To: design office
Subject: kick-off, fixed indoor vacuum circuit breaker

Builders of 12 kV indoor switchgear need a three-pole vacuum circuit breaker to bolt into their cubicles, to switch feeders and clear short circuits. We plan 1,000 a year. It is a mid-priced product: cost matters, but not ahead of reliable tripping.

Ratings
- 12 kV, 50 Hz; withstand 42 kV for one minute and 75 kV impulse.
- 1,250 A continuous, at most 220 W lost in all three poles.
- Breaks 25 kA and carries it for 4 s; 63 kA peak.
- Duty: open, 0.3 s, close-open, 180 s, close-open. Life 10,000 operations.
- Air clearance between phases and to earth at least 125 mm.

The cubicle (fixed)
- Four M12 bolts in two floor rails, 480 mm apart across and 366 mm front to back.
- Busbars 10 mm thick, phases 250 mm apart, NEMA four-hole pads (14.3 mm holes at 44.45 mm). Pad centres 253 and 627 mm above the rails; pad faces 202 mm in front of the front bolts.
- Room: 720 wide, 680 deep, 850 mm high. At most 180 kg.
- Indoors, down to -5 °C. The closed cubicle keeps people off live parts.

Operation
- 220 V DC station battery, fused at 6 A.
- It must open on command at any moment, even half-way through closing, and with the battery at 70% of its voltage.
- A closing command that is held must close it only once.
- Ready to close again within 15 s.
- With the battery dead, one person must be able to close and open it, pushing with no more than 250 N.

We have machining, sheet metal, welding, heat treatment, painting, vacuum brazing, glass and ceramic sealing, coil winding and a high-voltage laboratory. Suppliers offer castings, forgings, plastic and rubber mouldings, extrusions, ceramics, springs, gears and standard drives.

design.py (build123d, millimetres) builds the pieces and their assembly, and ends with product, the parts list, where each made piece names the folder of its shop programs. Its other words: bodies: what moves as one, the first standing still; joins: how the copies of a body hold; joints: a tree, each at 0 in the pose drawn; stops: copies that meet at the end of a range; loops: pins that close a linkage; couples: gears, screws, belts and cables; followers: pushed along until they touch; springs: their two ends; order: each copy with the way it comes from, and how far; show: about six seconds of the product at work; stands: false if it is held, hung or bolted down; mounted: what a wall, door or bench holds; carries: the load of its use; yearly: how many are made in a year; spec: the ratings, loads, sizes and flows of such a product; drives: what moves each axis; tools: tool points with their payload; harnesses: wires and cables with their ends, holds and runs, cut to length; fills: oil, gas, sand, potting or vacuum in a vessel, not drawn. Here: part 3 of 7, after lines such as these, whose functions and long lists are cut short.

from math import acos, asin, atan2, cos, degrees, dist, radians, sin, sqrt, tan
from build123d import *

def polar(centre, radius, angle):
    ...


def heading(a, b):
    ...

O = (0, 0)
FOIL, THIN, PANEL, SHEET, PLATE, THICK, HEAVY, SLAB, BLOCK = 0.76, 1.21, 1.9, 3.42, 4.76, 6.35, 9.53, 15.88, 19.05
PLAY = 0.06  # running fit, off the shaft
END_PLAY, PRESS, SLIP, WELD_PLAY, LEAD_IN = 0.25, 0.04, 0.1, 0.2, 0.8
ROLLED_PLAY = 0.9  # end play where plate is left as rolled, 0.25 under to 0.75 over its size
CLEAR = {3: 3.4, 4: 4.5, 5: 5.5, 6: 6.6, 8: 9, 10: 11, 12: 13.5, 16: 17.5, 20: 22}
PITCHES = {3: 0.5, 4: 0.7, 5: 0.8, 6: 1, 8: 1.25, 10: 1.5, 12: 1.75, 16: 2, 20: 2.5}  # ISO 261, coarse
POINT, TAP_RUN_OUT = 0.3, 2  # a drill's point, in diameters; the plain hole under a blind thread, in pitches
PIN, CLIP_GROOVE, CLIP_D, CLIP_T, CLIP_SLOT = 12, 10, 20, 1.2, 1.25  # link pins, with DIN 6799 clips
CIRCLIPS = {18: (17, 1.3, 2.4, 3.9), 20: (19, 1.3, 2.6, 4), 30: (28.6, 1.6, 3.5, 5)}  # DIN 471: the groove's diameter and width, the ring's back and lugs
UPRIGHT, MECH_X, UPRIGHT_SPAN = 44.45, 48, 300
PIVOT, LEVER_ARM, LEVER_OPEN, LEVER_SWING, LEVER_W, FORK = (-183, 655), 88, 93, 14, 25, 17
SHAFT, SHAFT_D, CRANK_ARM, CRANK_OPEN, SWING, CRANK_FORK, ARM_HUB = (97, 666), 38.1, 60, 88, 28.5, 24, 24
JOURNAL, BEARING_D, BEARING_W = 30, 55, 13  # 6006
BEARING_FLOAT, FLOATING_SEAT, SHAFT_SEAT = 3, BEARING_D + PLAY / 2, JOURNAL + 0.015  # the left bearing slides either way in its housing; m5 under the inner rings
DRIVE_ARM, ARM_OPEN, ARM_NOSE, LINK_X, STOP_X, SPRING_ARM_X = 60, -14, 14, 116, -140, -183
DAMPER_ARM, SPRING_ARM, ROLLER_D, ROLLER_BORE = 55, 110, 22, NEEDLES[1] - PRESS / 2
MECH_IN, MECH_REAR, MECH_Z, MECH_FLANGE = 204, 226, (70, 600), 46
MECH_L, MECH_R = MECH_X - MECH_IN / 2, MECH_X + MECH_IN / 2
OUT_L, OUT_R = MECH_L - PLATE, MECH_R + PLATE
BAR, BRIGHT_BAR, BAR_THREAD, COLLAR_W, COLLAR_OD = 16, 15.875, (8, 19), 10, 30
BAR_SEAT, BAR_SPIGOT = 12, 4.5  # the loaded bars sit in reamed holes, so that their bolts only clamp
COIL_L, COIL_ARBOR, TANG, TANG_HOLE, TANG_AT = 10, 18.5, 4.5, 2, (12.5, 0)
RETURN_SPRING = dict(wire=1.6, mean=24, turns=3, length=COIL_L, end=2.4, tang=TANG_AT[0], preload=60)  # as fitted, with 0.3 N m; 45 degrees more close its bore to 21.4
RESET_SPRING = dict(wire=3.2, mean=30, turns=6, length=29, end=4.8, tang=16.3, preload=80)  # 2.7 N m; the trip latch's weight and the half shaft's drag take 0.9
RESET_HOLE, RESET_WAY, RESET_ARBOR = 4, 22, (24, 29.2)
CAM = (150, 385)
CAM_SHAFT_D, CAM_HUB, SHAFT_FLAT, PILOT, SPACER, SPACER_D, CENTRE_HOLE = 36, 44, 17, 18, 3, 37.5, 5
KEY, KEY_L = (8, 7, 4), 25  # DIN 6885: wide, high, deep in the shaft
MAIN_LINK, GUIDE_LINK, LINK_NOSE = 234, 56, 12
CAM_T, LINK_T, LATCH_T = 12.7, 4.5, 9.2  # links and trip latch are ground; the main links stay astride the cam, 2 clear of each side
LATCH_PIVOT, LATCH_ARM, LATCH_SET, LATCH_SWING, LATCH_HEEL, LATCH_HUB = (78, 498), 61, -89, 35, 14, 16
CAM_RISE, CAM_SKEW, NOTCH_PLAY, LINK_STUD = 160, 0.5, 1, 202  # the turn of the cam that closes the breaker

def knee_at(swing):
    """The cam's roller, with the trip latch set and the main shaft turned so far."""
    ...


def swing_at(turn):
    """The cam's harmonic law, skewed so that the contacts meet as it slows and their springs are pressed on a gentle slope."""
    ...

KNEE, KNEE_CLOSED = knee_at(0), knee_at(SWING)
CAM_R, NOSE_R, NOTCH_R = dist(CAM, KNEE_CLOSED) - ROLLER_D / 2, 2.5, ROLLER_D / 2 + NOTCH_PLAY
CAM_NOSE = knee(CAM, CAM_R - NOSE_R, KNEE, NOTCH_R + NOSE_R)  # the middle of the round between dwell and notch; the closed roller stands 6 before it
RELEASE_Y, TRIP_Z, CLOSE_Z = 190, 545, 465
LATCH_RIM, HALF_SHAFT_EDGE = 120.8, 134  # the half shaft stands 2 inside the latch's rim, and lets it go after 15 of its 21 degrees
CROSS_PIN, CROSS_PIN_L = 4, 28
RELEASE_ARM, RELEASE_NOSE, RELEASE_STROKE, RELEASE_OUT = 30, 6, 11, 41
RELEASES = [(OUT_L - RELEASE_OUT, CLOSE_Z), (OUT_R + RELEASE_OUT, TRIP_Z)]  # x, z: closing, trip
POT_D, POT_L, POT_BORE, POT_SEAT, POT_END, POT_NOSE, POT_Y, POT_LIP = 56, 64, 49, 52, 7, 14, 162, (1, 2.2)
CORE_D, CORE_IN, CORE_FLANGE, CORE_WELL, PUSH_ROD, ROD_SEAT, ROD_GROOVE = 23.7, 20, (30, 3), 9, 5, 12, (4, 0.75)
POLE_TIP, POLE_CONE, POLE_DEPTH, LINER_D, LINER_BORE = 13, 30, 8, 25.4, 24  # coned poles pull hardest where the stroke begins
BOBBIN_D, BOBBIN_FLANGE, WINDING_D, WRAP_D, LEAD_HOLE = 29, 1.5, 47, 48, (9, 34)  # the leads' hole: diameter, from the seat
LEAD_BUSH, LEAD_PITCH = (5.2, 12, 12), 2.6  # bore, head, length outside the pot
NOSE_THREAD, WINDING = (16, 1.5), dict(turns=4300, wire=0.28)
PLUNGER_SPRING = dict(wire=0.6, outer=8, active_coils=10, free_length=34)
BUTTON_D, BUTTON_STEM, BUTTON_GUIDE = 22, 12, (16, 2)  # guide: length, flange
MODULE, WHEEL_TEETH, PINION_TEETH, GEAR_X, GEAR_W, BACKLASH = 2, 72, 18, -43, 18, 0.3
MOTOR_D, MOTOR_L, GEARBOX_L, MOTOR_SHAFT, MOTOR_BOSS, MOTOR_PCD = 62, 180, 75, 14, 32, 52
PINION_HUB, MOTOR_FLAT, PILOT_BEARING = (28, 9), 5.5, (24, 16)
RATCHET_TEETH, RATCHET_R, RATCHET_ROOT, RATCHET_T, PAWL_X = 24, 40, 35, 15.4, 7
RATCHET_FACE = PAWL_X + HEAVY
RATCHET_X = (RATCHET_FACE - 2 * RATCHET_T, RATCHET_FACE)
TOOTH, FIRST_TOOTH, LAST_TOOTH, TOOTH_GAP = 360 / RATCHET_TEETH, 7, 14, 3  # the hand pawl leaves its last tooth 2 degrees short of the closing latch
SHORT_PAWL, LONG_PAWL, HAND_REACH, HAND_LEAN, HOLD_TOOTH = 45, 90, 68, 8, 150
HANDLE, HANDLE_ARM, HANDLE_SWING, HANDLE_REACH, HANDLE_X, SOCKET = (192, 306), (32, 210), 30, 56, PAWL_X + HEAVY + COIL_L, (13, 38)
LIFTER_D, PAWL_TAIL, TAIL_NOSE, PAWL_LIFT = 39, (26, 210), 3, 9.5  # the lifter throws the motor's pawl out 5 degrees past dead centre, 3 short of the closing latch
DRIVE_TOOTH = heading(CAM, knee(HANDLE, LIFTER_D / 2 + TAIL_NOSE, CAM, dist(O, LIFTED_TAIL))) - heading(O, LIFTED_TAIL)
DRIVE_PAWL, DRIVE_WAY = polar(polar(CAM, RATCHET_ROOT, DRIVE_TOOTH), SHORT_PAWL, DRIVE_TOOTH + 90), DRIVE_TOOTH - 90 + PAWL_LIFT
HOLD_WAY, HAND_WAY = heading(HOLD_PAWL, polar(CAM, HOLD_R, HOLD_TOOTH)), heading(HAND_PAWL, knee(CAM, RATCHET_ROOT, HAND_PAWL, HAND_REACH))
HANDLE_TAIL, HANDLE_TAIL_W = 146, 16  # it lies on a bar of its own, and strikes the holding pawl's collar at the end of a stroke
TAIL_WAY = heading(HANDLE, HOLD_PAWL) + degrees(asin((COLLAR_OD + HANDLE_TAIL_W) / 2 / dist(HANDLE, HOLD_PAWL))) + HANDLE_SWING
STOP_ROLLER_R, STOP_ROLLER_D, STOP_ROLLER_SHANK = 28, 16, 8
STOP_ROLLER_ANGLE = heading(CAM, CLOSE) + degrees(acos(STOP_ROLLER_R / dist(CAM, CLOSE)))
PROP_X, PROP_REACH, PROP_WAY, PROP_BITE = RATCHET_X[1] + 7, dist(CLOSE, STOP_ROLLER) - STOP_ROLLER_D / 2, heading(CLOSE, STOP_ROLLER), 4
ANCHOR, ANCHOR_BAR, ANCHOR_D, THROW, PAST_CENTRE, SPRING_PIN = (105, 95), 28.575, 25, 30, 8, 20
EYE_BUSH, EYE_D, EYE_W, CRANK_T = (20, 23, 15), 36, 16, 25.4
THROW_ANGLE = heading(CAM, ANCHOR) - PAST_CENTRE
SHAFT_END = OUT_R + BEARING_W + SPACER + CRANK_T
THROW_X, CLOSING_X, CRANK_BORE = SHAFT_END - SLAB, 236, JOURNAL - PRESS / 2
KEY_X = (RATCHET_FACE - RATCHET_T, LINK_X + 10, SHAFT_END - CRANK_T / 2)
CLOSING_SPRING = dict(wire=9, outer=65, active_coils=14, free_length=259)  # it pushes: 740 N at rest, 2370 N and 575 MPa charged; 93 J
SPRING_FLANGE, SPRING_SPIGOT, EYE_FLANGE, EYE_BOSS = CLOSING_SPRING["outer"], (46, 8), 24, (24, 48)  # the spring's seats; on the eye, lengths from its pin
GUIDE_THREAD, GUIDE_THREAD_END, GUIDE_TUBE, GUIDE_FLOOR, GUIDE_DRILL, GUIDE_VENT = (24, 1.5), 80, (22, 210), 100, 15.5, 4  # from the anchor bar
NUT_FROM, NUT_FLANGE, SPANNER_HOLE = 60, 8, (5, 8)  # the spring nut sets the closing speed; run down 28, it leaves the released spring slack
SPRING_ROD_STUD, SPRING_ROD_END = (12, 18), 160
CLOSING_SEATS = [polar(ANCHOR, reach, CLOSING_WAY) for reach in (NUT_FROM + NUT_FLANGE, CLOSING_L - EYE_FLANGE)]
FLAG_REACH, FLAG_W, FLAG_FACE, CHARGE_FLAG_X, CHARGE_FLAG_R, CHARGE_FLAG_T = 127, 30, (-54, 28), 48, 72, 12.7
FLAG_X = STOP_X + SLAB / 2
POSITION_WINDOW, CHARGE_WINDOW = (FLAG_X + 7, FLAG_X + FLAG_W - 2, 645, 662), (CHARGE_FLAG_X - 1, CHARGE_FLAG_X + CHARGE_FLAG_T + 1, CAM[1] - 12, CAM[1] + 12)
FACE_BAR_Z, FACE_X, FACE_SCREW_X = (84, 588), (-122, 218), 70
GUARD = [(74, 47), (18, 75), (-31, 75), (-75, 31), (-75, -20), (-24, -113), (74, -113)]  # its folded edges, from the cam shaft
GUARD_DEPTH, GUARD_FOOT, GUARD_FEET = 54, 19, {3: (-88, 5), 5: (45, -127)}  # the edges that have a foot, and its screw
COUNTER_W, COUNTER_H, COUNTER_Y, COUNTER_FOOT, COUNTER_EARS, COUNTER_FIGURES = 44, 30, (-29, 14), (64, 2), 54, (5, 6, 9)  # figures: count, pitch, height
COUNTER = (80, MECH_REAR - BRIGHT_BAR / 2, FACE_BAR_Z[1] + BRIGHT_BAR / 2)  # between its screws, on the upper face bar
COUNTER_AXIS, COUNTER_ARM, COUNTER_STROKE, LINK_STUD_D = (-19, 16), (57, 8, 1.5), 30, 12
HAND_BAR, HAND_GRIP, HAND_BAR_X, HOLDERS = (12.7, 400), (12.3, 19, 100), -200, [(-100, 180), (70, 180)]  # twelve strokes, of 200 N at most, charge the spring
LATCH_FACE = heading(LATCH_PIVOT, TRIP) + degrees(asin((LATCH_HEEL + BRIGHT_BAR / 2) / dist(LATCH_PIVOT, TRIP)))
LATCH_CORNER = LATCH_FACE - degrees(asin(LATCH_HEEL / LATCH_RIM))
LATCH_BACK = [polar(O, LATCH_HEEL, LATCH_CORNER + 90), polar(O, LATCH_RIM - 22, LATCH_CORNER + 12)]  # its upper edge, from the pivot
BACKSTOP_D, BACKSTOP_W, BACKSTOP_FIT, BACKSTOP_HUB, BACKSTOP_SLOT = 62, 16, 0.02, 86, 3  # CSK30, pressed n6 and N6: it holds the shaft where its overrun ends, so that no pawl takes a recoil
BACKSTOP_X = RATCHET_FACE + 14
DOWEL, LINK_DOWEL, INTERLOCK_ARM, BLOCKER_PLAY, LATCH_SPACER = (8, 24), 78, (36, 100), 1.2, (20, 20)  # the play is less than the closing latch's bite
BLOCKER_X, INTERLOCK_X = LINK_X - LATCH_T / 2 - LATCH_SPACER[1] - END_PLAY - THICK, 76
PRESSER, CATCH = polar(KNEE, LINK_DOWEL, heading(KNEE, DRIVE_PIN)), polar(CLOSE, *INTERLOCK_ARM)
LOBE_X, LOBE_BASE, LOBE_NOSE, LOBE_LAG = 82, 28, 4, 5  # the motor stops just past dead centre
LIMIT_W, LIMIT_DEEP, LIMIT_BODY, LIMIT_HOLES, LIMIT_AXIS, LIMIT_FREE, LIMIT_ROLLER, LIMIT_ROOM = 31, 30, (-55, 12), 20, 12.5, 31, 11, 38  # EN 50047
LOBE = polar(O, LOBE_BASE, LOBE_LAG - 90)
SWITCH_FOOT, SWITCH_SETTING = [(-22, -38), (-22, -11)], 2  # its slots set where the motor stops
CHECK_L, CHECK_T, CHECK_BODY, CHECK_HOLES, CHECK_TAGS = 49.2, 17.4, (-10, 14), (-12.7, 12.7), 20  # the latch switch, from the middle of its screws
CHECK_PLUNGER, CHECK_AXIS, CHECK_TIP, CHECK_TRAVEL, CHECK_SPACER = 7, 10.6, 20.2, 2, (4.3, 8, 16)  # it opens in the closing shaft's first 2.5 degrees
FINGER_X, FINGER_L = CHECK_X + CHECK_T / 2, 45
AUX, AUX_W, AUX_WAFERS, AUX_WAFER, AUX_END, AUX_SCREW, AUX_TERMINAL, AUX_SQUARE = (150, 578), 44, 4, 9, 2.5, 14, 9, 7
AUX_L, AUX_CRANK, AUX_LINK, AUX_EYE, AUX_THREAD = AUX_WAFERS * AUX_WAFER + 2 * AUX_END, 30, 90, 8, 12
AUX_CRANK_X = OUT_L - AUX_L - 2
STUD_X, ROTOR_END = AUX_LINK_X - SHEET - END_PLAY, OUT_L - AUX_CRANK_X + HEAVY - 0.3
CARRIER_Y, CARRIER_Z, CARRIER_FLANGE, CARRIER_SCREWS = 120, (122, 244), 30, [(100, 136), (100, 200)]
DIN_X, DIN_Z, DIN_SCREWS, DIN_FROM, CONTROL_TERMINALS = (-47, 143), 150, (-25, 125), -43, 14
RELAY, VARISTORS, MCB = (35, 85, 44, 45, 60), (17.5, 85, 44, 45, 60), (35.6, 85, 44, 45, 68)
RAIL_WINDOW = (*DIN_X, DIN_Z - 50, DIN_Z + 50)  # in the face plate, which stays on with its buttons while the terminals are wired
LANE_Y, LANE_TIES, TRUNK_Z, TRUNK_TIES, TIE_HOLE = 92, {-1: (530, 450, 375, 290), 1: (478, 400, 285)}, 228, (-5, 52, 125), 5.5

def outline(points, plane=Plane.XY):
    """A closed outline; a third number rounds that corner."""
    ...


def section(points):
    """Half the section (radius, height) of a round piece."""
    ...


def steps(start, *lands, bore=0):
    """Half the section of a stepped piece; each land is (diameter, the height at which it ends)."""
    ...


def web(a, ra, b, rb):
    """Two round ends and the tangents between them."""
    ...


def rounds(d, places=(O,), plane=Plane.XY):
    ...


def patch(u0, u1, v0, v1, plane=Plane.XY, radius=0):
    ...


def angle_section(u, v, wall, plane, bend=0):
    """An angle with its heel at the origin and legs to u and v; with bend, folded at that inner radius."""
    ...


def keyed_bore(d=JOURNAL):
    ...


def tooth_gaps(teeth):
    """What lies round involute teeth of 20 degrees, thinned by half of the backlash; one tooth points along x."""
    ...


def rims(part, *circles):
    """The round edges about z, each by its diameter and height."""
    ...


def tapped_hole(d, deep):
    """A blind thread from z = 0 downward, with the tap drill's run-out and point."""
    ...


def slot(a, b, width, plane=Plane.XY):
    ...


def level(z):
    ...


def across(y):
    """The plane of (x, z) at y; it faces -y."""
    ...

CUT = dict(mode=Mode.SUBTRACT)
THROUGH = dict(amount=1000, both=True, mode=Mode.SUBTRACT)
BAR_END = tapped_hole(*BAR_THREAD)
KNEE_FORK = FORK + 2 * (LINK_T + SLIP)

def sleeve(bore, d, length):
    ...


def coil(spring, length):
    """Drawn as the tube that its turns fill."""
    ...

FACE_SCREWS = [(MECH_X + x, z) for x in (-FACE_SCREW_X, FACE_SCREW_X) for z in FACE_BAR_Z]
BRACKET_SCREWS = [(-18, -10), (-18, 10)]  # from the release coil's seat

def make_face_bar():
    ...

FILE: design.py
def make_counter_bar():
    """The upper face bar, tapped for the operations counter."""
    with BuildPart() as part:
        add(make_face_bar())
        extrude(rounds(4, [(0, COUNTER[0] - MECH_X + side * COUNTER_EARS / 2) for side in (-1, 1)], Plane.XZ), **THROUGH)
    return part.part


def make_face_plate():
    swing, notch = radians(HANDLE_SWING / 2), COUNTER_FOOT[0] / 2 + 2
    slot = (MECH_REAR + PANEL - HANDLE[0]) * tan(swing) + 12 / cos(swing)
    with BuildPart() as part:
        extrude(patch(*FACE_X, *MECH_Z, Plane.XZ, 4), -PANEL)
        extrude(rounds(CLEAR[6], FACE_SCREWS, Plane.XZ), **THROUGH)
        extrude(rounds(16.2, [(x, z - RELEASE_ARM) for x, z in RELEASES], Plane.XZ), **THROUGH)
        extrude(patch(HANDLE_X - 2, HANDLE_X + BLOCK + 2, HANDLE[1] - slot, HANDLE[1] + slot, Plane.XZ, 1), **THROUGH)
        for window in (CHARGE_WINDOW, RAIL_WINDOW):
            extrude(patch(*window, Plane.XZ, 3), **THROUGH)
        extrude(patch(COUNTER[0] - notch, COUNTER[0] + notch, COUNTER[2] - 1, COUNTER[2] + COUNTER_H, Plane.XZ, 2), **THROUGH)
    return part.part


ANCHOR_SEAT = [CLOSING_X - MECH_L + side * (EYE_W / 2 + END_PLAY) for side in (-1, 1)]


def make_anchor_bar():
    """The closing spring's guide swings on its end."""
    (start, end), (groove, wide), d = ANCHOR_SEAT, CIRCLIPS[SPRING_PIN][:2], SPRING_PIN - PLAY
    with BuildPart() as part:
        revolve(steps(-BAR_SPIGOT, (BAR_SEAT - PLAY, 0), (ANCHOR_BAR, MECH_IN), (ANCHOR_D - PLAY, start), (d, end), (groove, end + wide), (d, end + 4.5)))
        chamfer([part.edges().sort_by(Axis.Z)[tip] for tip in (0, -1)], 0.5)
        with Locations((0, 0, -BAR_SPIGOT)):
            add(BAR_END, rotation=(180, 0, 0), **CUT)
    return part.part


def key_outline(plane):
    with BuildSketch(plane) as sketch:
        SlotOverall(KEY_L, KEY[0], rotation=90)
    return sketch.sketch


PILOT_TIP, PILOT_END, FLAT_X = OUT_L - BEARING_W, GEAR_X + GEAR_W + ROLLED_PLAY, (CHARGE_FLAG_X + 2, LOBE_X + 5)
CAM_SHOULDER = LINK_X - CAM_T / 2


def cam_shaft_blank():
    """Heights are the product's x."""
    groove, wide = CIRCLIPS[JOURNAL][:2]
    with BuildPart() as part:
        revolve(steps(PILOT_TIP, (PILOT, PILOT_END + 0.5), (JOURNAL, BACKSTOP_X), (JOURNAL + BACKSTOP_FIT, BACKSTOP_X + BACKSTOP_W), (CAM_SHAFT_D, CAM_SHOULDER),
                      (SHAFT_SEAT, SHAFT_END), (groove, SHAFT_END + wide), (SHAFT_SEAT, SHAFT_END + 4.5)))
        chamfer([part.edges().sort_by(Axis.Z)[end] for end in (0, -1)] + rims(part, (JOURNAL, PILOT_END + 0.5)), LEAD_IN)
        for end, inward in ((PILOT_TIP, 1), (SHAFT_END + 4.5, -1)):
            revolve(section([(0, end), (CENTRE_HOLE / 2, end), (0, end + inward * CENTRE_HOLE / 2)]), **CUT)
    return part.part


def make_cam_shaft():
    with BuildPart() as part:
        add(cam_shaft_blank())
        for x in KEY_X:
            extrude(key_outline(Plane.YZ.shift_origin((0, 0, x)).offset(JOURNAL / 2 - KEY[2])), KEY[2], **CUT)
        extrude(patch(-CAM_SHAFT_D, -SHAFT_FLAT, *FLAT_X, Plane.XZ), **THROUGH)  # for the set screws of flag and switch cam
    return part.part


def make_bearing_spacer():
    return sleeve(JOURNAL + SLIP, SPACER_D, SPACER)


def make_backstop_spacer():
    return sleeve(JOURNAL + SLIP, SPACER_D, BACKSTOP_X - RATCHET_FACE)


def make_backstop_arm():
    """It rides on the cam shaft, and takes only torque to the trip latch's bar."""
    reach = dist(CAM, LATCH_PIVOT)
    with BuildPart() as part:
        extrude(web(O, BACKSTOP_HUB / 2, (reach, 0), 20), SLAB)
        extrude(rounds(BACKSTOP_D - BACKSTOP_FIT), **THROUGH)
        extrude(slot((reach - BACKSTOP_SLOT / 2, 0), (reach + BACKSTOP_SLOT / 2, 0), BAR), **THROUGH)
    return part.part


def make_thrust_ring():
    return sleeve(JOURNAL + SLIP, 43.5, RATCHET_X[0] - PILOT_END)


def cam_flank(turn):
    before, centre, beyond = (polar(O, dist(CAM, k), heading(CAM, k) + t) for t in (turn - 0.01, turn, turn + 0.01) for k in [knee_at(swing_at(t))])
    return polar(centre, ROLLER_D / 2, heading(before, beyond) + 90)


def make_cam():
    """From the notch it lifts the roller in under half a turn; the dwell then holds the breaker closed while the spring is charged again. A trip rolls it off the round nose."""
    rest, nose = ((y - CAM[0], z - CAM[1]) for y, z in (KNEE, CAM_NOSE))
    foot, throat, brow = polar(rest, NOTCH_R, heading(rest, O)), polar(rest, NOTCH_R, heading(rest, nose)), polar(O, CAM_R, heading(O, nose))
    flank = [foot] + [cam_flank(turn) for turn in range(15, CAM_RISE + 1, 5)]
    with BuildPart() as part:
        with BuildSketch():
            with BuildLine():
                Spline(*flank, tangents=[polar(O, 1, heading(O, end) + 90) for end in (foot, flank[-1])])
                ThreePointArc(flank[-1], (CAM_R, 0), brow)
                ThreePointArc(brow, polar(nose, NOSE_R, 180), throat)
                ThreePointArc(throat, polar(rest, NOTCH_R, 0), foot)
            make_face()
        extrude(amount=CAM_T / 2, both=True)
        extrude(rounds(CAM_HUB), OUT_R - LINK_X - SPACER)
        extrude(keyed_bore(), **THROUGH)
    return part.part


def make_spring_crank():
    pin = polar(O, THROW, THROW_ANGLE)
    with BuildPart() as part:
        extrude(web(O, 26, pin, 17), SLAB)
        extrude(rounds(CAM_HUB), SLAB - CRANK_T)
        extrude(keyed_bore(CRANK_BORE), **THROUGH)
        extrude(rounds(SPRING_PIN, [pin]), **THROUGH)
        extrude(rounds(CROSS_PIN, plane=Plane((0, 0, SLAB / 2), z_dir=(*pin, 0))), 2 * THROW, **CUT)
    return part.part


EYE_SEAT = [CLOSING_X - THROW_X + side * (EYE_W / 2 + END_PLAY) for side in (-1, 1)]


def throw_pin_blank():
    (start, end), (groove, wide), d = EYE_SEAT, CIRCLIPS[SPRING_PIN][:2], SPRING_PIN - PLAY
    with BuildPart() as part:
        revolve(steps(0, (SPRING_PIN + PRESS, SLAB), (24, SLAB + 5), (28, start), (d, end), (groove, end + wide), (d, end + 4.5)))
        chamfer([part.edges().sort_by(Axis.Z)[end] for end in (0, -1)], LEAD_IN)
    return part.part


def make_throw_pin():
    """Cross-pinned, as the closing spring's overhung thrust would work it out of a plain press fit."""
    with BuildPart() as part:
        add(throw_pin_blank())
        extrude(rounds(CROSS_PIN, [(0, SLAB / 2)], Plane.YZ), **THROUGH)
    return part.part


def with_eye(blank):
    """Two flats on a round head, and the bush's seat through them."""
    with BuildPart() as part:
        add(blank)
        for side in (-1, 1):
            extrude(patch(side * EYE_W / 2, side * EYE_D, -EYE_D, EYE_D, level(EYE_D / 2 - 1)), -EYE_D, **CUT)
        extrude(rounds(EYE_BUSH[1], plane=Plane.YZ), **THROUGH)
    return part.part


def spring_eye_blank():
    (spigot, long), (thread, stud) = SPRING_SPIGOT, SPRING_ROD_STUD
    with BuildPart() as part:
        revolve(steps(-EYE_D / 2, (EYE_D, EYE_D / 2), (SPRING_FLANGE, EYE_FLANGE), (spigot, EYE_FLANGE + long), EYE_BOSS))
        chamfer(rims(part, (EYE_D, -EYE_D / 2), (spigot, EYE_FLANGE + long)), 2)
        with Locations((0, 0, EYE_BOSS[1])):
            add(tapped_hole(thread, stud + 2), **CUT)
    return part.part


def make_spring_eye():
    """The closing spring's upper seat; the throw pin turns in its bush."""
    return with_eye(spring_eye_blank())


def make_spring_rod():
    """It runs greased in the guide, and is still 46 deep in it when the spring is released."""
    (thread, stud), shoulder = SPRING_ROD_STUD, EYE_BOSS[1]
    neck, wide = relief(thread)
    with BuildPart() as part:
        revolve(steps(shoulder - stud, (thread, shoulder - wide), (neck, shoulder), (BRIGHT_BAR, SPRING_ROD_END)))
        chamfer(rims(part, (thread, shoulder - stud), (BRIGHT_BAR, SPRING_ROD_END)), 1.2)
    return part.part


def spring_guide_blank():
    (d, pitch), head = GUIDE_THREAD, EYE_D / 2
    with BuildPart() as part:
        revolve(steps(-head, (EYE_D, head), (d - 1.5 * pitch, head + 2 * pitch), (d, GUIDE_THREAD_END), GUIDE_TUBE))
        chamfer(rims(part, (EYE_D, -head)), 2)
        chamfer(rims(part, (d, GUIDE_THREAD_END), GUIDE_TUBE), LEAD_IN)
        revolve(section([(0, GUIDE_FLOOR - 1 - POINT * GUIDE_DRILL), (GUIDE_DRILL / 2, GUIDE_FLOOR - 1), (GUIDE_DRILL / 2, GUIDE_FLOOR), (0, GUIDE_FLOOR)]), **CUT)
        revolve(steps(GUIDE_FLOOR, (BAR, GUIDE_TUBE[1])), **CUT)
    return part.part


def make_spring_guide():
    with BuildPart() as part:
        add(with_eye(spring_guide_blank()))
        extrude(rounds(GUIDE_VENT, [(0, GUIDE_FLOOR + GUIDE_VENT)], Plane.YZ), **THROUGH)
    return part.part


def spring_nut_blank():
    spigot, long = SPRING_SPIGOT
    with BuildPart() as part:
        revolve(steps(0, (SPRING_FLANGE, NUT_FLANGE), (spigot, NUT_FLANGE + long), bore=GUIDE_THREAD[0]))
        chamfer(rims(part, (spigot, NUT_FLANGE + long)), 2)
    return part.part


def make_spring_nut():
    """The closing spring's lower seat; a hook spanner turns it."""
    d, deep = SPANNER_HOLE
    with BuildPart() as hole:
        revolve(section([O, (d / 2, 0), (d / 2, -deep), (0, -deep - POINT * d)]))
    with BuildPart() as part:
        add(spring_nut_blank())
        with Locations(*[Plane((side * SPRING_FLANGE / 2, 0, NUT_FLANGE / 2), z_dir=(side, 0, 0)) for side in (-1, 1)]):
            add(hole.part, **CUT)
    return part.part


def make_closing_spring():
    return coil(CLOSING_SPRING, dist(*CLOSING_SEATS))


def ratchet(teeth, hole):
    """The hole is for the stop roller's stud."""
    with BuildPart() as part:
        extrude(teeth, RATCHET_T)
        extrude(keyed_bore(), **THROUGH)
        extrude(rounds(hole, [polar(O, STOP_ROLLER_R, STOP_ROLLER_ANGLE)]), **THROUGH)
    return part.part


def make_ratchet_wheel():
    """For the motor's pawl. It has one tooth, so that the pawl always meets its lifter just as the spring is charged."""
    crest, heel = (polar(O, RATCHET_R, DRIVE_TOOTH + a) for a in (0, degrees(acos(RATCHET_ROOT / RATCHET_R))))
    with BuildSketch() as teeth:
        with BuildLine():
            Polyline(crest, polar(O, RATCHET_ROOT, DRIVE_TOOTH), heel)
            ThreePointArc(heel, polar(O, -RATCHET_R, DRIVE_TOOTH), crest)
        make_face()
    return ratchet(teeth.sketch, CLEAR[6])


def make_gapped_ratchet_wheel():
    """For the pawls of hand and frame. Once the spring is charged the hand pawl idles in the gap, and can't force the closing latch."""
    last = FIRST_TOOTH + LAST_TOOTH * TOOTH
    floor = [polar(O, RATCHET_ROOT, last + k * TOOTH_GAP * TOOTH / 2) for k in range(3)]
    with BuildSketch() as teeth:
        with BuildLine():
            Polyline(floor[-1], *[polar(O, r, last + (k + 1) * TOOTH) for k in range(TOOTH_GAP, RATCHET_TEETH) for r in (RATCHET_R, RATCHET_ROOT)])
            ThreePointArc(*floor)
        make_face()
    return ratchet(teeth.sketch, 6)


def wheel_blank():
    """Its hub runs in the left bearing, and carries the cam shaft's pilot on needles at both ends."""
    tip, end, seat = MODULE * (WHEEL_TEETH + 2), PILOT_TIP - GEAR_X, PILOT_BEARING[0] - PRESS / 2
    with BuildPart() as part:
        revolve(steps(end, (JOURNAL, OUT_L - GEAR_X), (36, 0), (tip, GEAR_W), bore=seat))
        chamfer(rims(part, (JOURNAL, end), (seat, end), (seat, GEAR_W)), LEAD_IN)
        fillet(rims(part, (36, 0)), 2)
    return part.part


def make_gear_wheel():
    pin = (DRIVE_PAWL[0] - CAM[0], DRIVE_PAWL[1] - CAM[1])
    with BuildPart() as part:
        add(wheel_blank())
        extrude(tooth_gaps(WHEEL_TEETH), GEAR_W, **CUT)
        extrude(rounds(10, [pin]), **THROUGH)
        extrude(rounds(TANG_HOLE, [polar(pin, TANG_AT[0], DRIVE_WAY)], level(GEAR_W)), -TANG - 1, **CUT)
    return part.part


def pinion_blank():
    hub, long = PINION_HUB
    with BuildPart() as part:
        revolve(steps(0, (MODULE * (PINION_TEETH + 2), GEAR_W), (hub, GEAR_W + long), bore=2 * MOTOR_FLAT - 0.5))
        chamfer(rims(part, (hub, GEAR_W + long)), 0.5)
    return part.part


def flatted_bore():
    with BuildSketch() as sketch:
        Circle(MOTOR_SHAFT / 2)
        add(patch(MOTOR_FLAT, MOTOR_SHAFT, -MOTOR_SHAFT, MOTOR_SHAFT), **CUT)
    return sketch.sketch


def make_pinion():
    hub, long = PINION_HUB
    with BuildPart() as part:
        add(pinion_blank())
        extrude(tooth_gaps(PINION_TEETH), GEAR_W, **CUT)
        extrude(flatted_bore(), **THROUGH)
        extrude(rounds(5, [(0, GEAR_W + long / 2)], Plane.YZ), hub / 2, **CUT)
    return part.part


def make_gear_guard():
    """With the left plate and the face plate it shuts in both gears and the drive pawl; only the outer ratchet wheel stands out of it."""
    with BuildPart() as part:
        extrude(outline(GUARD), PANEL)
        for k, (a, b) in enumerate(zip(GUARD, GUARD[1:])):
            back = heading(b, a)
            fold = Plane((*polar(polar(b, 1, back), 2 * PANEL, back + 90), PANEL), (*polar(O, 1, back + 90), 0), (*polar(O, 1, back), 0))
            extrude(angle_section(-2 * PANEL - 1, PANEL - GUARD_DEPTH, PANEL, fold, PANEL), dist(a, b) - 2, fold.z_dir)
            if k in GUARD_FEET:
                heel = fold.shift_origin(fold.from_local_coords((-PANEL, -PANEL - GUARD_DEPTH)))
                extrude(angle_section(GUARD_FOOT, 2 * PANEL + 1, PANEL, heel, PANEL), dist(a, b) - 2, fold.z_dir)
        extrude(rounds(2 * RATCHET_R + 4), **THROUGH)
        extrude(rounds(CLEAR[BAR], [(HANDLE[0] - CAM[0], HANDLE[1] - CAM[1])]), **THROUGH)
        extrude(rounds(CLEAR[5], GUARD_FEET.values()), **THROUGH)
    return part.part


def pawl(reach, lean=0, hub=15, tail=None):
    with BuildPart() as part:
        with BuildSketch():
            Circle(hub)
            add(outline([(0, -10 if tail else -6), (reach - 24, 2), (reach - 9, 5.2), (reach, 0), polar((reach, 0), 7, 90 + lean), (reach - 10, 14, 10), (0, hub - 1)]))
            if tail:
                add(web(O, 2 * TAIL_NOSE, tail, TAIL_NOSE))
        extrude(amount=HEAVY)
        extrude(rounds(BAR), **THROUGH)
        extrude(rounds(TANG_HOLE, [TANG_AT]), **THROUGH)
    return part.part


def make_drive_pawl():
    """The lifter presses its tail in once a turn, so that a motor which runs on turns idle, and can't force the closing latch."""
    return pawl(SHORT_PAWL, hub=12, tail=polar(O, *PAWL_TAIL))


def make_long_pawl():
    return pawl(LONG_PAWL)


def make_hand_pawl():
    """Its end leans back and its pin lies outside the ratchet's tangent, so that the load draws it into the tooth all through its stroke."""
    return pawl(HAND_REACH, HAND_LEAN)


def relief(d):
    """DIN 76, short form: diameter and length."""
    return round(d - 1.55 * PITCHES[d], 1), 2 * PITCHES[d]


PAWL_PIN = (10, 15, BAR - PLAY, COIL_L + HEAVY + ROLLED_PLAY, BLOCK, 3.5)
LINK_SCREW = (6, 9, AUX_EYE - PLAY, SHEET + 2 * END_PLAY, 11.112, 3)
FLAG_STUD, STUD_THREAD = (12, 17.5, 0, 0, BLOCK, STUD_X - FLAG_X - PANEL), (6, 11)


def stud_blank(thread, deep, d, shank, flats, head):
    """A shouldered screw from hexagon bar; its thread ends at z = 0."""
    neck, wide = relief(thread)
    with BuildPart() as part:
        revolve(steps(-deep, (thread, -wide), (neck, 0), *[(d, shank)] * bool(shank), (1.16 * flats, shank + head)))
        chamfer(rims(part, (thread, -deep)), 0.7 * PITCHES[thread])
        chamfer(part.edges().sort_by(Axis.Z)[-1], 0.09 * flats)
    return part.part


def hexagon_stud(sizes):
    with BuildPart() as part:
        add(stud_blank(*sizes))
        with BuildSketch():
            RegularPolygon(sizes[4] / 2, 6, major_radius=False)
        extrude(amount=100, both=True, mode=Mode.INTERSECT)
    return part.part


def make_pawl_pin():
    return hexagon_stud(PAWL_PIN)


def tang_bend(spring):
    """How many degrees before a tang the wire leaves its coil, and the radius of the bend between them."""
    lag = acos(spring["mean"] / 2 / spring["tang"])
    return degrees(lag), spring["tang"] * sin(lag)


def torsion_spring(spring, hand):
    """A tang along the axis at each end. Each place takes the hand that its load winds tighter."""
    (wire, mean, _, length, end, radius, _), (lag, bend) = spring.values(), tang_bend(spring)
    with BuildPart() as part:
        revolve(steps(end - wire / 2 - 0.02, (mean + wire + 0.04, length - end + wire / 2 + 0.02), bore=mean - wire - 0.04))
        for side, coil_z, tip_z in ((-1, end, -TANG), (1, length - end, length + TANG)):
            with BuildLine() as leg:
                tang = Line((radius, 0, tip_z), (radius, 0, coil_z + side * bend))
                TangentArc(tang @ 1, (*polar(O, mean / 2, -hand * side * lag), coil_z), tangent=tang % 1)
            sweep(rounds(wire, [(radius, 0)], level(tip_z)), leg.wire())
    return part.part


def make_return_spring():
    return torsion_spring(RETURN_SPRING, 1)


def make_left_hand_return_spring():
    return torsion_spring(RETURN_SPRING, -1)


def make_reset_spring():
    return torsion_spring(RESET_SPRING, 1)


def make_reset_arbor():
    """It also places the trip latch from the right plate."""
    return sleeve(BAR + SLIP, *RESET_ARBOR)


def make_latch_spacer():
    return sleeve(BAR + SLIP, *LATCH_SPACER)


def make_spring_sleeve():
    """The return spring's arbor."""
    return sleeve(BAR + SLIP, COIL_ARBOR, COIL_L)


def set_ring(d):
    with BuildPart() as part:
        revolve(steps(0, (d, COLLAR_W), bore=BAR))
        chamfer(rims(part, (d, 0), (d, COLLAR_W)), LEAD_IN)
        extrude(rounds(5, [(0, COLLAR_W / 2)], Plane.YZ), -d, **CUT)
    return part.part

def make_collar():
    with BuildPart() as part:
        add(set_ring(COLLAR_OD))
        extrude(rounds(TANG_HOLE, [TANG_AT]), **THROUGH)
    return part.part


def make_pawl_lifter():
    """It sits on the charging lever's bar, in the way of the drive pawl's tail."""
    return set_ring(LIFTER_D)


def make_charging_lever():
    """The charging bar goes into its socket, which lies along x."""
    rest = HANDLE_SWING / 2
    pin = polar(O, HANDLE_ARM[0], HANDLE_ARM[1] - rest)
    with BuildPart() as part:
        with BuildSketch():
            add(web(O, 15, pin, 15))
            add(slot(O, polar(O, HANDLE_TAIL + 3, TAIL_WAY - rest), HANDLE_TAIL_W))
            add(patch(0, HANDLE_REACH, -10, 10))
        extrude(amount=BLOCK)
        extrude(rounds(BAR), **THROUGH)
        extrude(rounds(10, [pin]), **THROUGH)
        extrude(rounds(SOCKET[0], [(0, BLOCK / 2)], Plane.YZ.offset(HANDLE_REACH)), -SOCKET[1], **CUT)
        extrude(rounds(TANG_HOLE, [polar(pin, TANG_AT[0], HAND_WAY - rest)]), TANG + 1, **CUT)
        extrude(rounds(TANG_HOLE, [polar(O, TANG_AT[0], 90 - rest)], level(BLOCK)), -TANG - 1, **CUT)
    return part.part


def make_charging_bar():
    with BuildPart() as part:
        revolve(steps(0, HAND_BAR))
        chamfer(part.edges().filter_by(GeomType.CIRCLE), 1)
    return part.part


def link(length):
    with BuildPart() as part:
        extrude(slot(O, (length, 0), 2 * LINK_NOSE), LINK_T / 2, both=True)
        extrude(rounds(PIN, [O, (length, 0)]), **THROUGH)
    return part.part


def make_main_link():
    with BuildPart() as part:
        add(link(MAIN_LINK))
        extrude(rounds(DOWEL[0], [(LINK_DOWEL, 0), (LINK_STUD, 0)]), **THROUGH)
    return part.part


def make_link_stud():
    with BuildPart() as part:
        revolve(steps(0, (LINK_STUD_D, FORK / 2), (DOWEL[0] + PRESS, FORK / 2 + LINK_T)))
        chamfer(part.edges().sort_by(Axis.Z)[-1], 0.4)
        mirror(about=Plane.XY)
    return part.part


def make_guide_link():
    return link(GUIDE_LINK)


def make_link_spacer():
    """Flush with the noses of latch and guide links, so that all strike the buffer as one round."""
    return sleeve(PIN, 2 * LINK_NOSE, (KNEE_FORK - LATCH_T) / 2 - SLIP)


def make_trip_latch():
    """Its face lies on the round of the half shaft, and so can't turn it; once that has turned, the rim keeps it turned until the latch is set again."""
    rim, corner, pin = LATCH_RIM, LATCH_CORNER, polar(O, LATCH_ARM, LATCH_SET)
    with BuildPart() as part:
        with BuildSketch():
            with BuildLine():
                ThreePointArc(*[polar(O, rim, corner + k * LATCH_SWING / 2) for k in range(3)])
                Polyline(polar(O, rim, corner + LATCH_SWING), polar(O, rim - 12, corner + LATCH_SWING), *reversed(LATCH_BACK), polar(O, LATCH_HEEL, LATCH_FACE - 90), polar(O, rim, corner))
            make_face()
            add(web(O, LATCH_HUB, pin, LINK_NOSE))
        extrude(amount=LATCH_T / 2, both=True)
        extrude(rounds(BAR), **THROUGH)
        extrude(rounds(PIN, [pin]), **THROUGH)
        extrude(rounds(RESET_HOLE, [polar(O, RESET_SPRING["tang"], RESET_WAY)]), **THROUGH)
    return part.part


HALF_SHAFT_W = 14
TRIP_SHAFT, CLOSING_SHAFT = (OUT_L - COIL_L - 2, RELEASES[1][0] + 8), (RELEASES[0][0] - 8, FINGER_X + 6)


def release_shaft(start, end):
    """Heights are the product's x."""
    with BuildPart() as part:
        revolve(steps(start, (BRIGHT_BAR, end)))
        chamfer(part.edges().filter_by(GeomType.CIRCLE), 1)
    return part.part


def make_trip_shaft():
    """The half shaft."""
    with BuildPart() as part:
        add(release_shaft(*TRIP_SHAFT))
        edge, other = polar(O, BAR, HALF_SHAFT_EDGE), polar(O, -BAR, HALF_SHAFT_EDGE)
        extrude(outline([edge, polar(edge, BAR, HALF_SHAFT_EDGE + 90), polar(other, BAR, HALF_SHAFT_EDGE + 90), other], level(LINK_X)), HALF_SHAFT_W / 2, both=True, **CUT)
        extrude(rounds(CROSS_PIN, [(0, RELEASES[1][0])], Plane.YZ), **THROUGH)
    return part.part


def make_closing_shaft():
    with BuildPart() as part:
        add(release_shaft(*CLOSING_SHAFT))
        extrude(rounds(CROSS_PIN, [(0, x) for x in (RELEASES[0][0], PROP_X, INTERLOCK_X)], Plane.YZ), **THROUGH)
        extrude(rounds(CROSS_PIN, [(0, FINGER_X)], Plane.XZ), **THROUGH)
    return part.part


def make_interlock_arm():
    pin = polar(O, *INTERLOCK_ARM)
    with BuildPart() as part:
        with BuildSketch():
            Circle(14)
            add(web(O, 9, pin, 9))
        extrude(amount=HEAVY / 2, both=True)
        extrude(rounds(BAR), **THROUGH)
        extrude(rounds(DOWEL[0], [pin]), **THROUGH)
        extrude(rounds(CROSS_PIN, plane=Plane.YZ), **THROUGH)
    return part.part


def make_blocker():
    """The main link holds it down while the breaker is open and reset. Otherwise its step springs up before the interlock arm's pin."""
    step = round(dist(LATCH_PIVOT, CATCH) + DOWEL[0] / 2 + BLOCKER_PLAY, 1)
    with BuildPart() as part:
        with BuildSketch():
            Circle(15)
            add(outline([O, (0, -13), (step + 18, -10, 4), (step + 18, 7, 2), (step, 7), (step, 0, 1)]))
        extrude(amount=THICK)
        extrude(rounds(BAR), **THROUGH)
        extrude(rounds(TANG_HOLE, [TANG_AT]), **THROUGH)
    return part.part


def make_closing_latch(stock=0):
    """A prop for the stop roller; its end is round about the shaft, so that it lets go without turning the cam back."""
    end = [polar(O, PROP_REACH + stock, PROP_WAY + k * PROP_BITE) for k in (-1, 0, 1)]
    with BuildPart() as part:
        with BuildSketch() as sketch:
            with BuildLine():
                ThreePointArc(*end)
                Polyline(end[-1], polar(O, 7, PROP_WAY + 90), polar(O, 7, PROP_WAY - 90), end[0])
            make_face()
            Circle(14)
            fillet(sketch.vertices().sort_by_distance((*polar(O, 14, PROP_WAY), 0))[:2], 6)
        extrude(amount=HEAVY / 2, both=True)
        extrude(rounds(BAR), **THROUGH)
        extrude(rounds(CROSS_PIN, plane=Plane.YZ), 15, both=True, **CUT)
    return part.part


def make_release_lever():
    """The coil pushes its upper end, the button its lower one."""
    with BuildPart() as part:
        with BuildSketch():
            for end in (-RELEASE_ARM, RELEASE_ARM):
                add(web(O, 5, (0, end), 3))
                add(rounds(2 * RELEASE_NOSE, [(0, end)]))
            Circle(14)
        extrude(amount=HEAVY / 2, both=True)
        extrude(rounds(BAR), **THROUGH)
        extrude(rounds(CROSS_PIN, plane=Plane.YZ), **THROUGH)
    return part.part


def make_coil_bracket():
    """The origin lies on the mechanism's plate, in the plane of the coil's seat."""
    with BuildPart() as part:
        extrude(angle_section(RELEASE_OUT + 18, -32, SHEET, Plane((0, SHEET, 0)), SHEET), 19, both=True)
        extrude(rounds(16.2, [(RELEASE_OUT, 0)], Plane.XZ), **THROUGH)
        extrude(rounds(CLEAR[6], BRACKET_SCREWS, Plane.YZ), **THROUGH)
    return part.part


def make_coil_pot(rolled=True):
    """The magnet's yoke; its seat lies on z = 0, and its lip is rolled over the lid."""
    (flange, thick), (wall, long) = CORE_FLANGE, POT_LIP
    rim = POT_SEAT + 2 * wall
    end, mouth = (-POT_L - wall, [(rim - 2 * long, -POT_L)]) if rolled else (-POT_L - long, [])
    with BuildPart() as part:
        revolve(steps(end, (rim, -POT_L), (POT_D, 0)))
        chamfer(rims(part, (POT_D, 0)), 0.5)
        revolve(steps(end, *mouth, (POT_SEAT, POT_END - POT_L), (POT_BORE, -POT_END), (flange, thick - POT_END), (NOSE_THREAD[0] + 0.5, 0)), **CUT)
        extrude(rounds(LEAD_HOLE[0], [(0, -LEAD_HOLE[1])], Plane.XZ), -POT_D, **CUT)
    return part.part


def pole_cone(tip, d):
    """Half the section of a coned pole, from its tip at that height down to a diameter d."""
    return [(0, tip), (POLE_TIP / 2, tip), (d / 2, tip - (d - POLE_TIP) / 2 / tan(radians(POLE_CONE)))]


def make_coil_core():
    """The fixed pole. Its nut clamps the pot to the bracket."""
    (flange, thick), (d, pitch), mouth = CORE_FLANGE, NOSE_THREAD, -CORE_IN - POLE_DEPTH
    with BuildPart() as part:
        revolve(steps(mouth, (CORE_D, -POT_END), (flange - PLAY, thick - POT_END), (d - 1.5 * pitch, 0), (d, POT_NOSE), bore=PUSH_ROD + SLIP))
        chamfer(rims(part, (d, POT_NOSE)), 1)
        revolve(section(pole_cone(-CORE_IN, CORE_D) + [(0, -POT_L)]), **CUT)
        revolve(steps(-CORE_IN, (CORE_WELL, -POT_END)), **CUT)
    return part.part


def make_coil_lid():
    """Its lip shuts the liner in."""
    with BuildPart() as part:
        add(sleeve(LINER_BORE + 0.5, POT_SEAT - PLAY, POT_END))
        chamfer(rims(part, (POT_SEAT - PLAY, POT_END)), 0.5)
        revolve(steps(1, (LINER_D + SLIP, POT_END)), **CUT)
    return part.part


LINER_L = POT_L - POT_END - 1 - END_PLAY


def make_coil_liner():
    """Guides the plunger, and is not magnetic, so that it isn't drawn sideways against the lid."""
    return sleeve(LINER_BORE, LINER_D, LINER_L)


def make_residual_shim():
    """Keeps the poles apart, so that remanence doesn't hold the plunger in."""
    return sleeve(CLEAR[5], POLE_TIP - 0.5, FOIL)


BOBBIN_L, BOBBIN_BORE, BOBBIN_ROOT = POT_L - 2 * POT_END, LINER_D + 0.8, 0.6


def make_bobbin():
    """Its flanges thin towards their rims."""
    rim, bore, taper = POT_BORE / 2 - 0.2, BOBBIN_BORE / 2, 0.25
    half = [(bore, 0), (rim, taper), (rim, BOBBIN_FLANGE - taper), (BOBBIN_D / 2, BOBBIN_FLANGE, BOBBIN_ROOT)]
    with BuildPart() as part:
        revolve(section(half + [(r, BOBBIN_L - z, *corner) for r, z, *corner in reversed(half)] + [(bore - 0.25, BOBBIN_L / 2)]))
    return part.part


def make_winding():
    """144 ohms: 1.5 A at 220 V, for the length of a stroke. The plunger starts with 150 N or more, and 90 N at 70% of that voltage; the loaded half shaft needs 75."""
    with BuildPart() as part:
        revolve(patch(BOBBIN_D / 2, WINDING_D / 2, 0, BOBBIN_L - 2 * BOBBIN_FLANGE, Plane.XZ, BOBBIN_ROOT))
    return part.part


def make_coil_wrap():
    """Polyester film and glass tape, for the 2 kV test. It binds in the joints of the winding's stranded leads."""
    with BuildPart() as part:
        add(sleeve(WINDING_D, WRAP_D, BOBBIN_L - 2 * BOBBIN_FLANGE))
        extrude(rounds(LEAD_BUSH[0], [(0, POT_L - POT_END - BOBBIN_FLANGE - LEAD_HOLE[1])], Plane.XZ), -WRAP_D, **CUT)
    return part.part


PLUNGER_FACE, PLUNGER_SEAT = -CORE_IN - RELEASE_STROKE - FOIL, PUSH_ROD - 0.03


def make_plunger():
    tail = -POT_L - RELEASE_STROKE
    with BuildPart() as part:
        revolve(section(pole_cone(PLUNGER_FACE, CORE_D) + [(CORE_D / 2, tail), (0, tail)]))
        chamfer(rims(part, (CORE_D, tail)), 0.5)
        revolve(steps(PLUNGER_FACE - ROD_SEAT - 1, (PLUNGER_SEAT, PLUNGER_FACE)), **CUT)
    return part.part


def make_push_rod():
    """Not magnetic, so that it doesn't bridge the air gap."""
    groove, wide = ROD_GROOVE
    with BuildPart() as part:
        revolve(steps(PLUNGER_FACE - ROD_SEAT, (PUSH_ROD, POT_NOSE), (groove, POT_NOSE + wide), (PUSH_ROD, RELEASE_Y - RELEASE_NOSE - POT_Y)))
        chamfer([part.edges().sort_by(Axis.Z)[end] for end in (0, -1)], 0.3)
    return part.part


def make_plunger_spring():
    return coil(PLUNGER_SPRING, CORE_IN + RELEASE_STROKE - POT_END)


def make_button_guide():
    (length, flange), (d, pitch) = BUTTON_GUIDE, NOSE_THREAD
    with BuildPart() as part:
        revolve(steps(-length, (d, -PANEL), (d - 1.25 * pitch, 0), (BUTTON_D, flange), bore=BUTTON_STEM))
        chamfer(rims(part, (d, -length)), 1)
    return part.part


def make_button():
    """The origin lies in the outer face of the face plate."""
    length, flange = BUTTON_GUIDE
    head, d = flange + RELEASE_STROKE, BUTTON_STEM - 0.2
    with BuildPart() as part:
        revolve(steps(RELEASE_Y + RELEASE_NOSE - MECH_REAR - PANEL, (d, -length - CLIP_SLOT), (CLIP_GROOVE, -length), (d, head), (BUTTON_D, head + 12)))
        fillet(part.edges().sort_by(Axis.Z)[-1], 2)
    return part.part


def make_position_flag():
    """Bolted to the main shaft's stop arm and forked on the shaft, so that it can only show the true position."""
    low, high = FLAG_FACE
    with BuildPart() as part:
        extrude(angle_section(-16, FLAG_W, PANEL, Plane.XZ.shift_origin((FLAG_REACH, 0, 0)).offset(-high), PANEL), high - low)
        extrude(outline([(14, -14), (FLAG_REACH - 40, -14, 10), (FLAG_REACH - 16, low), (FLAG_REACH - 16, high), (FLAG_REACH - 40, 14, 10), (14, 14)]), PANEL)
        extrude(rounds(SHAFT_D + 0.4), **THROUGH)
        extrude(rounds(CLEAR[12], [(DRIVE_ARM, 0)]), **THROUGH)
    return part.part


def make_charge_flag():
    """Its rim faces the window when the spring is charged."""
    with BuildPart() as part:
        with BuildSketch():
            with BuildLine():
                ThreePointArc(*[polar(O, CHARGE_FLAG_R, a) for a in (-12, 0, 12)])
                Polyline(polar(O, CHARGE_FLAG_R, 12), (0, 5), (0, -5), polar(O, CHARGE_FLAG_R, -12))
            make_face()
            Circle(CAM_SHAFT_D / 2 + 10)
        extrude(amount=CHARGE_FLAG_T)
        extrude(rounds(CAM_SHAFT_D + SLIP), **THROUGH)
        extrude(rounds(5, [(0, CHARGE_FLAG_T / 2)], Plane.YZ), -CAM_SHAFT_D, **CUT)
    return part.part


# ---- Switches and control panel
def make_switch_cam():
    with BuildPart() as part:
        extrude(web(O, LOBE_BASE, LOBE, LOBE_NOSE), HEAVY / 2, both=True)
        extrude(rounds(CAM_SHAFT_D + SLIP), **THROUGH)
        extrude(rounds(5, plane=Plane.YZ), -CAM_SHAFT_D, **CUT)
    return part.part


def make_switch_bracket():
    """The origin lies on the right plate, level with the limit switch's back and screws."""
    reach = MECH_R - LOBE_X
    with BuildPart() as part:
        extrude(angle_section(-reach - LIMIT_W / 2 - 3, -32, SHEET, level(5.5), SHEET), -56.5)
        extrude(patch(LINK_X - MECH_R - CAM_T, LINK_X - MECH_R + CAM_T, 2, 12, Plane.XZ, 2), **THROUGH)  # clears the cam
        extrude(rounds(CLEAR[4], [(x - reach, 0) for x in (-LIMIT_HOLES / 2, LIMIT_HOLES / 2)], Plane.XZ), **THROUGH)
        for y, z in SWITCH_FOOT:
            extrude(slot((y, z - SWITCH_SETTING), (y, z + SWITCH_SETTING), CLEAR[6], Plane.YZ), **THROUGH)
    return part.part


def make_switch_crank():
    with BuildPart() as part:
        extrude(web(O, 9, (AUX_CRANK, 0), 7), HEAVY)
        extrude(patch(*[side * (AUX_SQUARE + SLIP) / 2 for side in (-1, 1, -1, 1)]), **THROUGH)
        extrude(rounds(LINK_SCREW[0], [(AUX_CRANK, 0)]), **THROUGH)
    return part.part


def make_switch_link():
    with BuildPart() as part:
        extrude(slot(O, (AUX_LINK, 0), 15), SHEET)
        extrude(rounds(AUX_EYE, [O, (AUX_LINK, 0)]), **THROUGH)
    return part.part


def make_link_screw():
    return hexagon_stud(LINK_SCREW)


def make_flag_stud():
    """Clamps the position flag, and carries the auxiliary switch's link."""
    with BuildPart() as part:
        add(hexagon_stud(FLAG_STUD))
        with Locations((0, 0, FLAG_STUD[-1])):
            add(tapped_hole(*STUD_THREAD), **CUT)
    return part.part


def make_rail_carrier():
    low, high = CARRIER_Z
    with BuildPart() as part:
        extrude(angle_section(-MECH_IN / 2, -CARRIER_FLANGE, SHEET, Plane((MECH_IN / 2, 0, low)), SHEET), high - low)
        extrude(rounds(CLEAR[6], [(y - CARRIER_Y, z) for y, z in CARRIER_SCREWS], Plane.YZ), **THROUGH)
        mirror(about=Plane.YZ)
        extrude(rounds(CLEAR[5], [(x - MECH_X, DIN_Z) for x in DIN_SCREWS], Plane.XZ), **THROUGH)
        extrude(rounds(TIE_HOLE, [(x - MECH_X, TRUNK_Z + z) for x in TRUNK_TIES for z in (-6, 6)], Plane.XZ), **THROUGH)
    return part.part


# ---- Bought parts
def make_mounting_rail():
    """EN 60715, 35 x 7.5."""
    start, end = DIN_X
    half = [(13.5, 0), (13.5, 6.5), (17.5, 6.5), (17.5, 7.5), (12.5, 7.5), (12.5, 1)]
    with BuildPart() as part:
        extrude(outline(half + [(-u, v) for u, v in reversed(half)], Plane.YZ.offset(start)), end - start)
        with BuildSketch():
            with Locations(*[(x, 0) for x in range(DIN_SCREWS[0], DIN_SCREWS[1] + 1, 25)]):
                SlotOverall(15, 5.3)
        extrude(**THROUGH)
    return part.part


def mouth_depth(unit):
    """From a rail unit's back to its wire entries."""
    return 0.55 * unit[2] + 5.5


def rail_unit(unit, poles):
    """Its foot takes the rail's lips at z = 5.5; wires enter from +y and -y."""
    wide, high, shoulder, nose, deep = unit
    pitch = wide / max(poles, 1)
    with BuildPart() as part:
        half = [(high / 2, 0), (high / 2, shoulder + 5.5, 1.5), (nose / 2, shoulder + 5.5), (nose / 2, deep + 5.5, 1.5)]
        foot = [(17.6, 5.5), (17.6, 4.3), (16, 4.3), (16, 0)]
        extrude(outline(foot + half + [(-u, *rest) for u, *rest in reversed(foot + half)], Plane.YZ), wide / 2, both=True)
        for x, side in [((k - (poles - 1) / 2) * pitch, side) for k in range(poles) for side in (-1, 1)]:
            mouth = min(0.7 * pitch, 8)
            extrude(patch(x - mouth / 2, x + mouth / 2, mouth_depth(unit) - 4, mouth_depth(unit) + 4, across(side * high / 2)), 8, both=True, **CUT)
            extrude(rounds(mouth, [(x, side * (high + nose) / 4)], level(shoulder + 5.5)), -4, **CUT)
    return part.part


def make_motor_breaker():
    with BuildPart() as part:
        add(rail_unit(MCB, 2))
        extrude(patch(-15, 15, -12, -6, level(MCB[4] + 5.5), 1), 6)
    return part.part


def make_limit_switch():
    """The origin lies on its back, between the screws; the plunger points along y."""
    low, high = LIMIT_BODY
    with BuildPart() as part:
        extrude(patch(-LIMIT_W / 2, LIMIT_W / 2, low, high, radius=2), LIMIT_DEEP)
        extrude(patch(1.5 - LIMIT_W / 2, LIMIT_W / 2 - 1.5, low + 3, -9, level(LIMIT_DEEP)), -0.5, **CUT)
        extrude(rounds(4.3, [(-LIMIT_HOLES / 2, 0), (LIMIT_HOLES / 2, 0)]), **THROUGH)
        extrude(rounds(20, [(0, LIMIT_DEEP / 2)], across(low)), -9, **CUT)
        extrude(patch(2.5 - LIMIT_W / 2, LIMIT_W / 2 - 2.5, 2.5, LIMIT_DEEP - 2.5, across(low + 9)), 9 - LIMIT_ROOM, **CUT)
        extrude(rounds(8.2, [(0, LIMIT_AXIS)], across(high)), 15, **CUT)
    return part.part


def make_roller_plunger():
    """The origin lies on top of its roller."""
    with BuildPart() as part:
        revolve(steps(LIMIT_BODY[1] - 8 - LIMIT_FREE, (8, -0.6 * LIMIT_ROLLER)))
        extrude(rounds(LIMIT_ROLLER, [(0, -LIMIT_ROLLER / 2)], Plane.YZ), 2, both=True)
    return part.part


def make_latch_switch():
    """The origin lies on its side, between the screws; the plunger points along y."""
    low, high = CHECK_BODY
    with BuildPart() as part:
        extrude(patch(-CHECK_L / 2, CHECK_L / 2, low, high, radius=2), CHECK_T)
        extrude(rounds(4.3, [(x, 0) for x in CHECK_HOLES]), **THROUGH)
        extrude(rounds(CHECK_PLUNGER + 0.2, [(CHECK_AXIS, CHECK_T / 2)], across(high)), 9, **CUT)
        extrude(rounds(7, [(side * CHECK_TAGS / 2, CHECK_T / 2) for side in (-1, 1)], across(low)), 3)
    return part.part


def make_latch_plunger():
    """The origin lies on its tip."""
    with BuildPart() as part:
        revolve(steps(CHECK_BODY[1] - 8 - CHECK_TIP, (CHECK_PLUNGER, 0)))
        fillet(part.edges().sort_by(Axis.Z)[-1], 1.5)
    return part.part


AUX_TERMINALS = [((n - 1.5) * AUX_TERMINAL, AUX_END + (k + 0.5) * AUX_WAFER) for k in range(AUX_WAFERS) for n in range(4)]


def make_auxiliary_switch():
    """A stack of cam contacts, two to a wafer; its foot lies on z = 0."""
    half = AUX_W / 2
    with BuildPart() as part:
        extrude(patch(1 - half, half - 1, 1 - half, half - 1, radius=3), AUX_L)
        for k in range(AUX_WAFERS):
            extrude(patch(-half, half, -half, half, level(AUX_END + k * AUX_WAFER + 0.3), 4), AUX_WAFER - 0.6)
        extrude(rounds(4.5, AUX_TERMINALS, Plane.YZ.offset(-half)), 7, **CUT)
        extrude(rounds(10 + PLAY, plane=level(AUX_L)), AUX_END - AUX_L, **CUT)
        extrude(rounds(5, [(-AUX_SCREW, 0), (AUX_SCREW, 0)]), AUX_THREAD, **CUT)
    return part.part


def make_switch_rotor():
    end = OUT_L - AUX_CRANK_X
    with BuildPart() as part:
        revolve(steps(AUX_END, (10, end)))
        extrude(patch(*[side * AUX_SQUARE / 2 for side in (-1, 1, -1, 1)], level(end), 0.5), ROTOR_END - end)
        extrude(rounds(4, plane=level(ROTOR_END)), -10, **CUT)
    return part.part
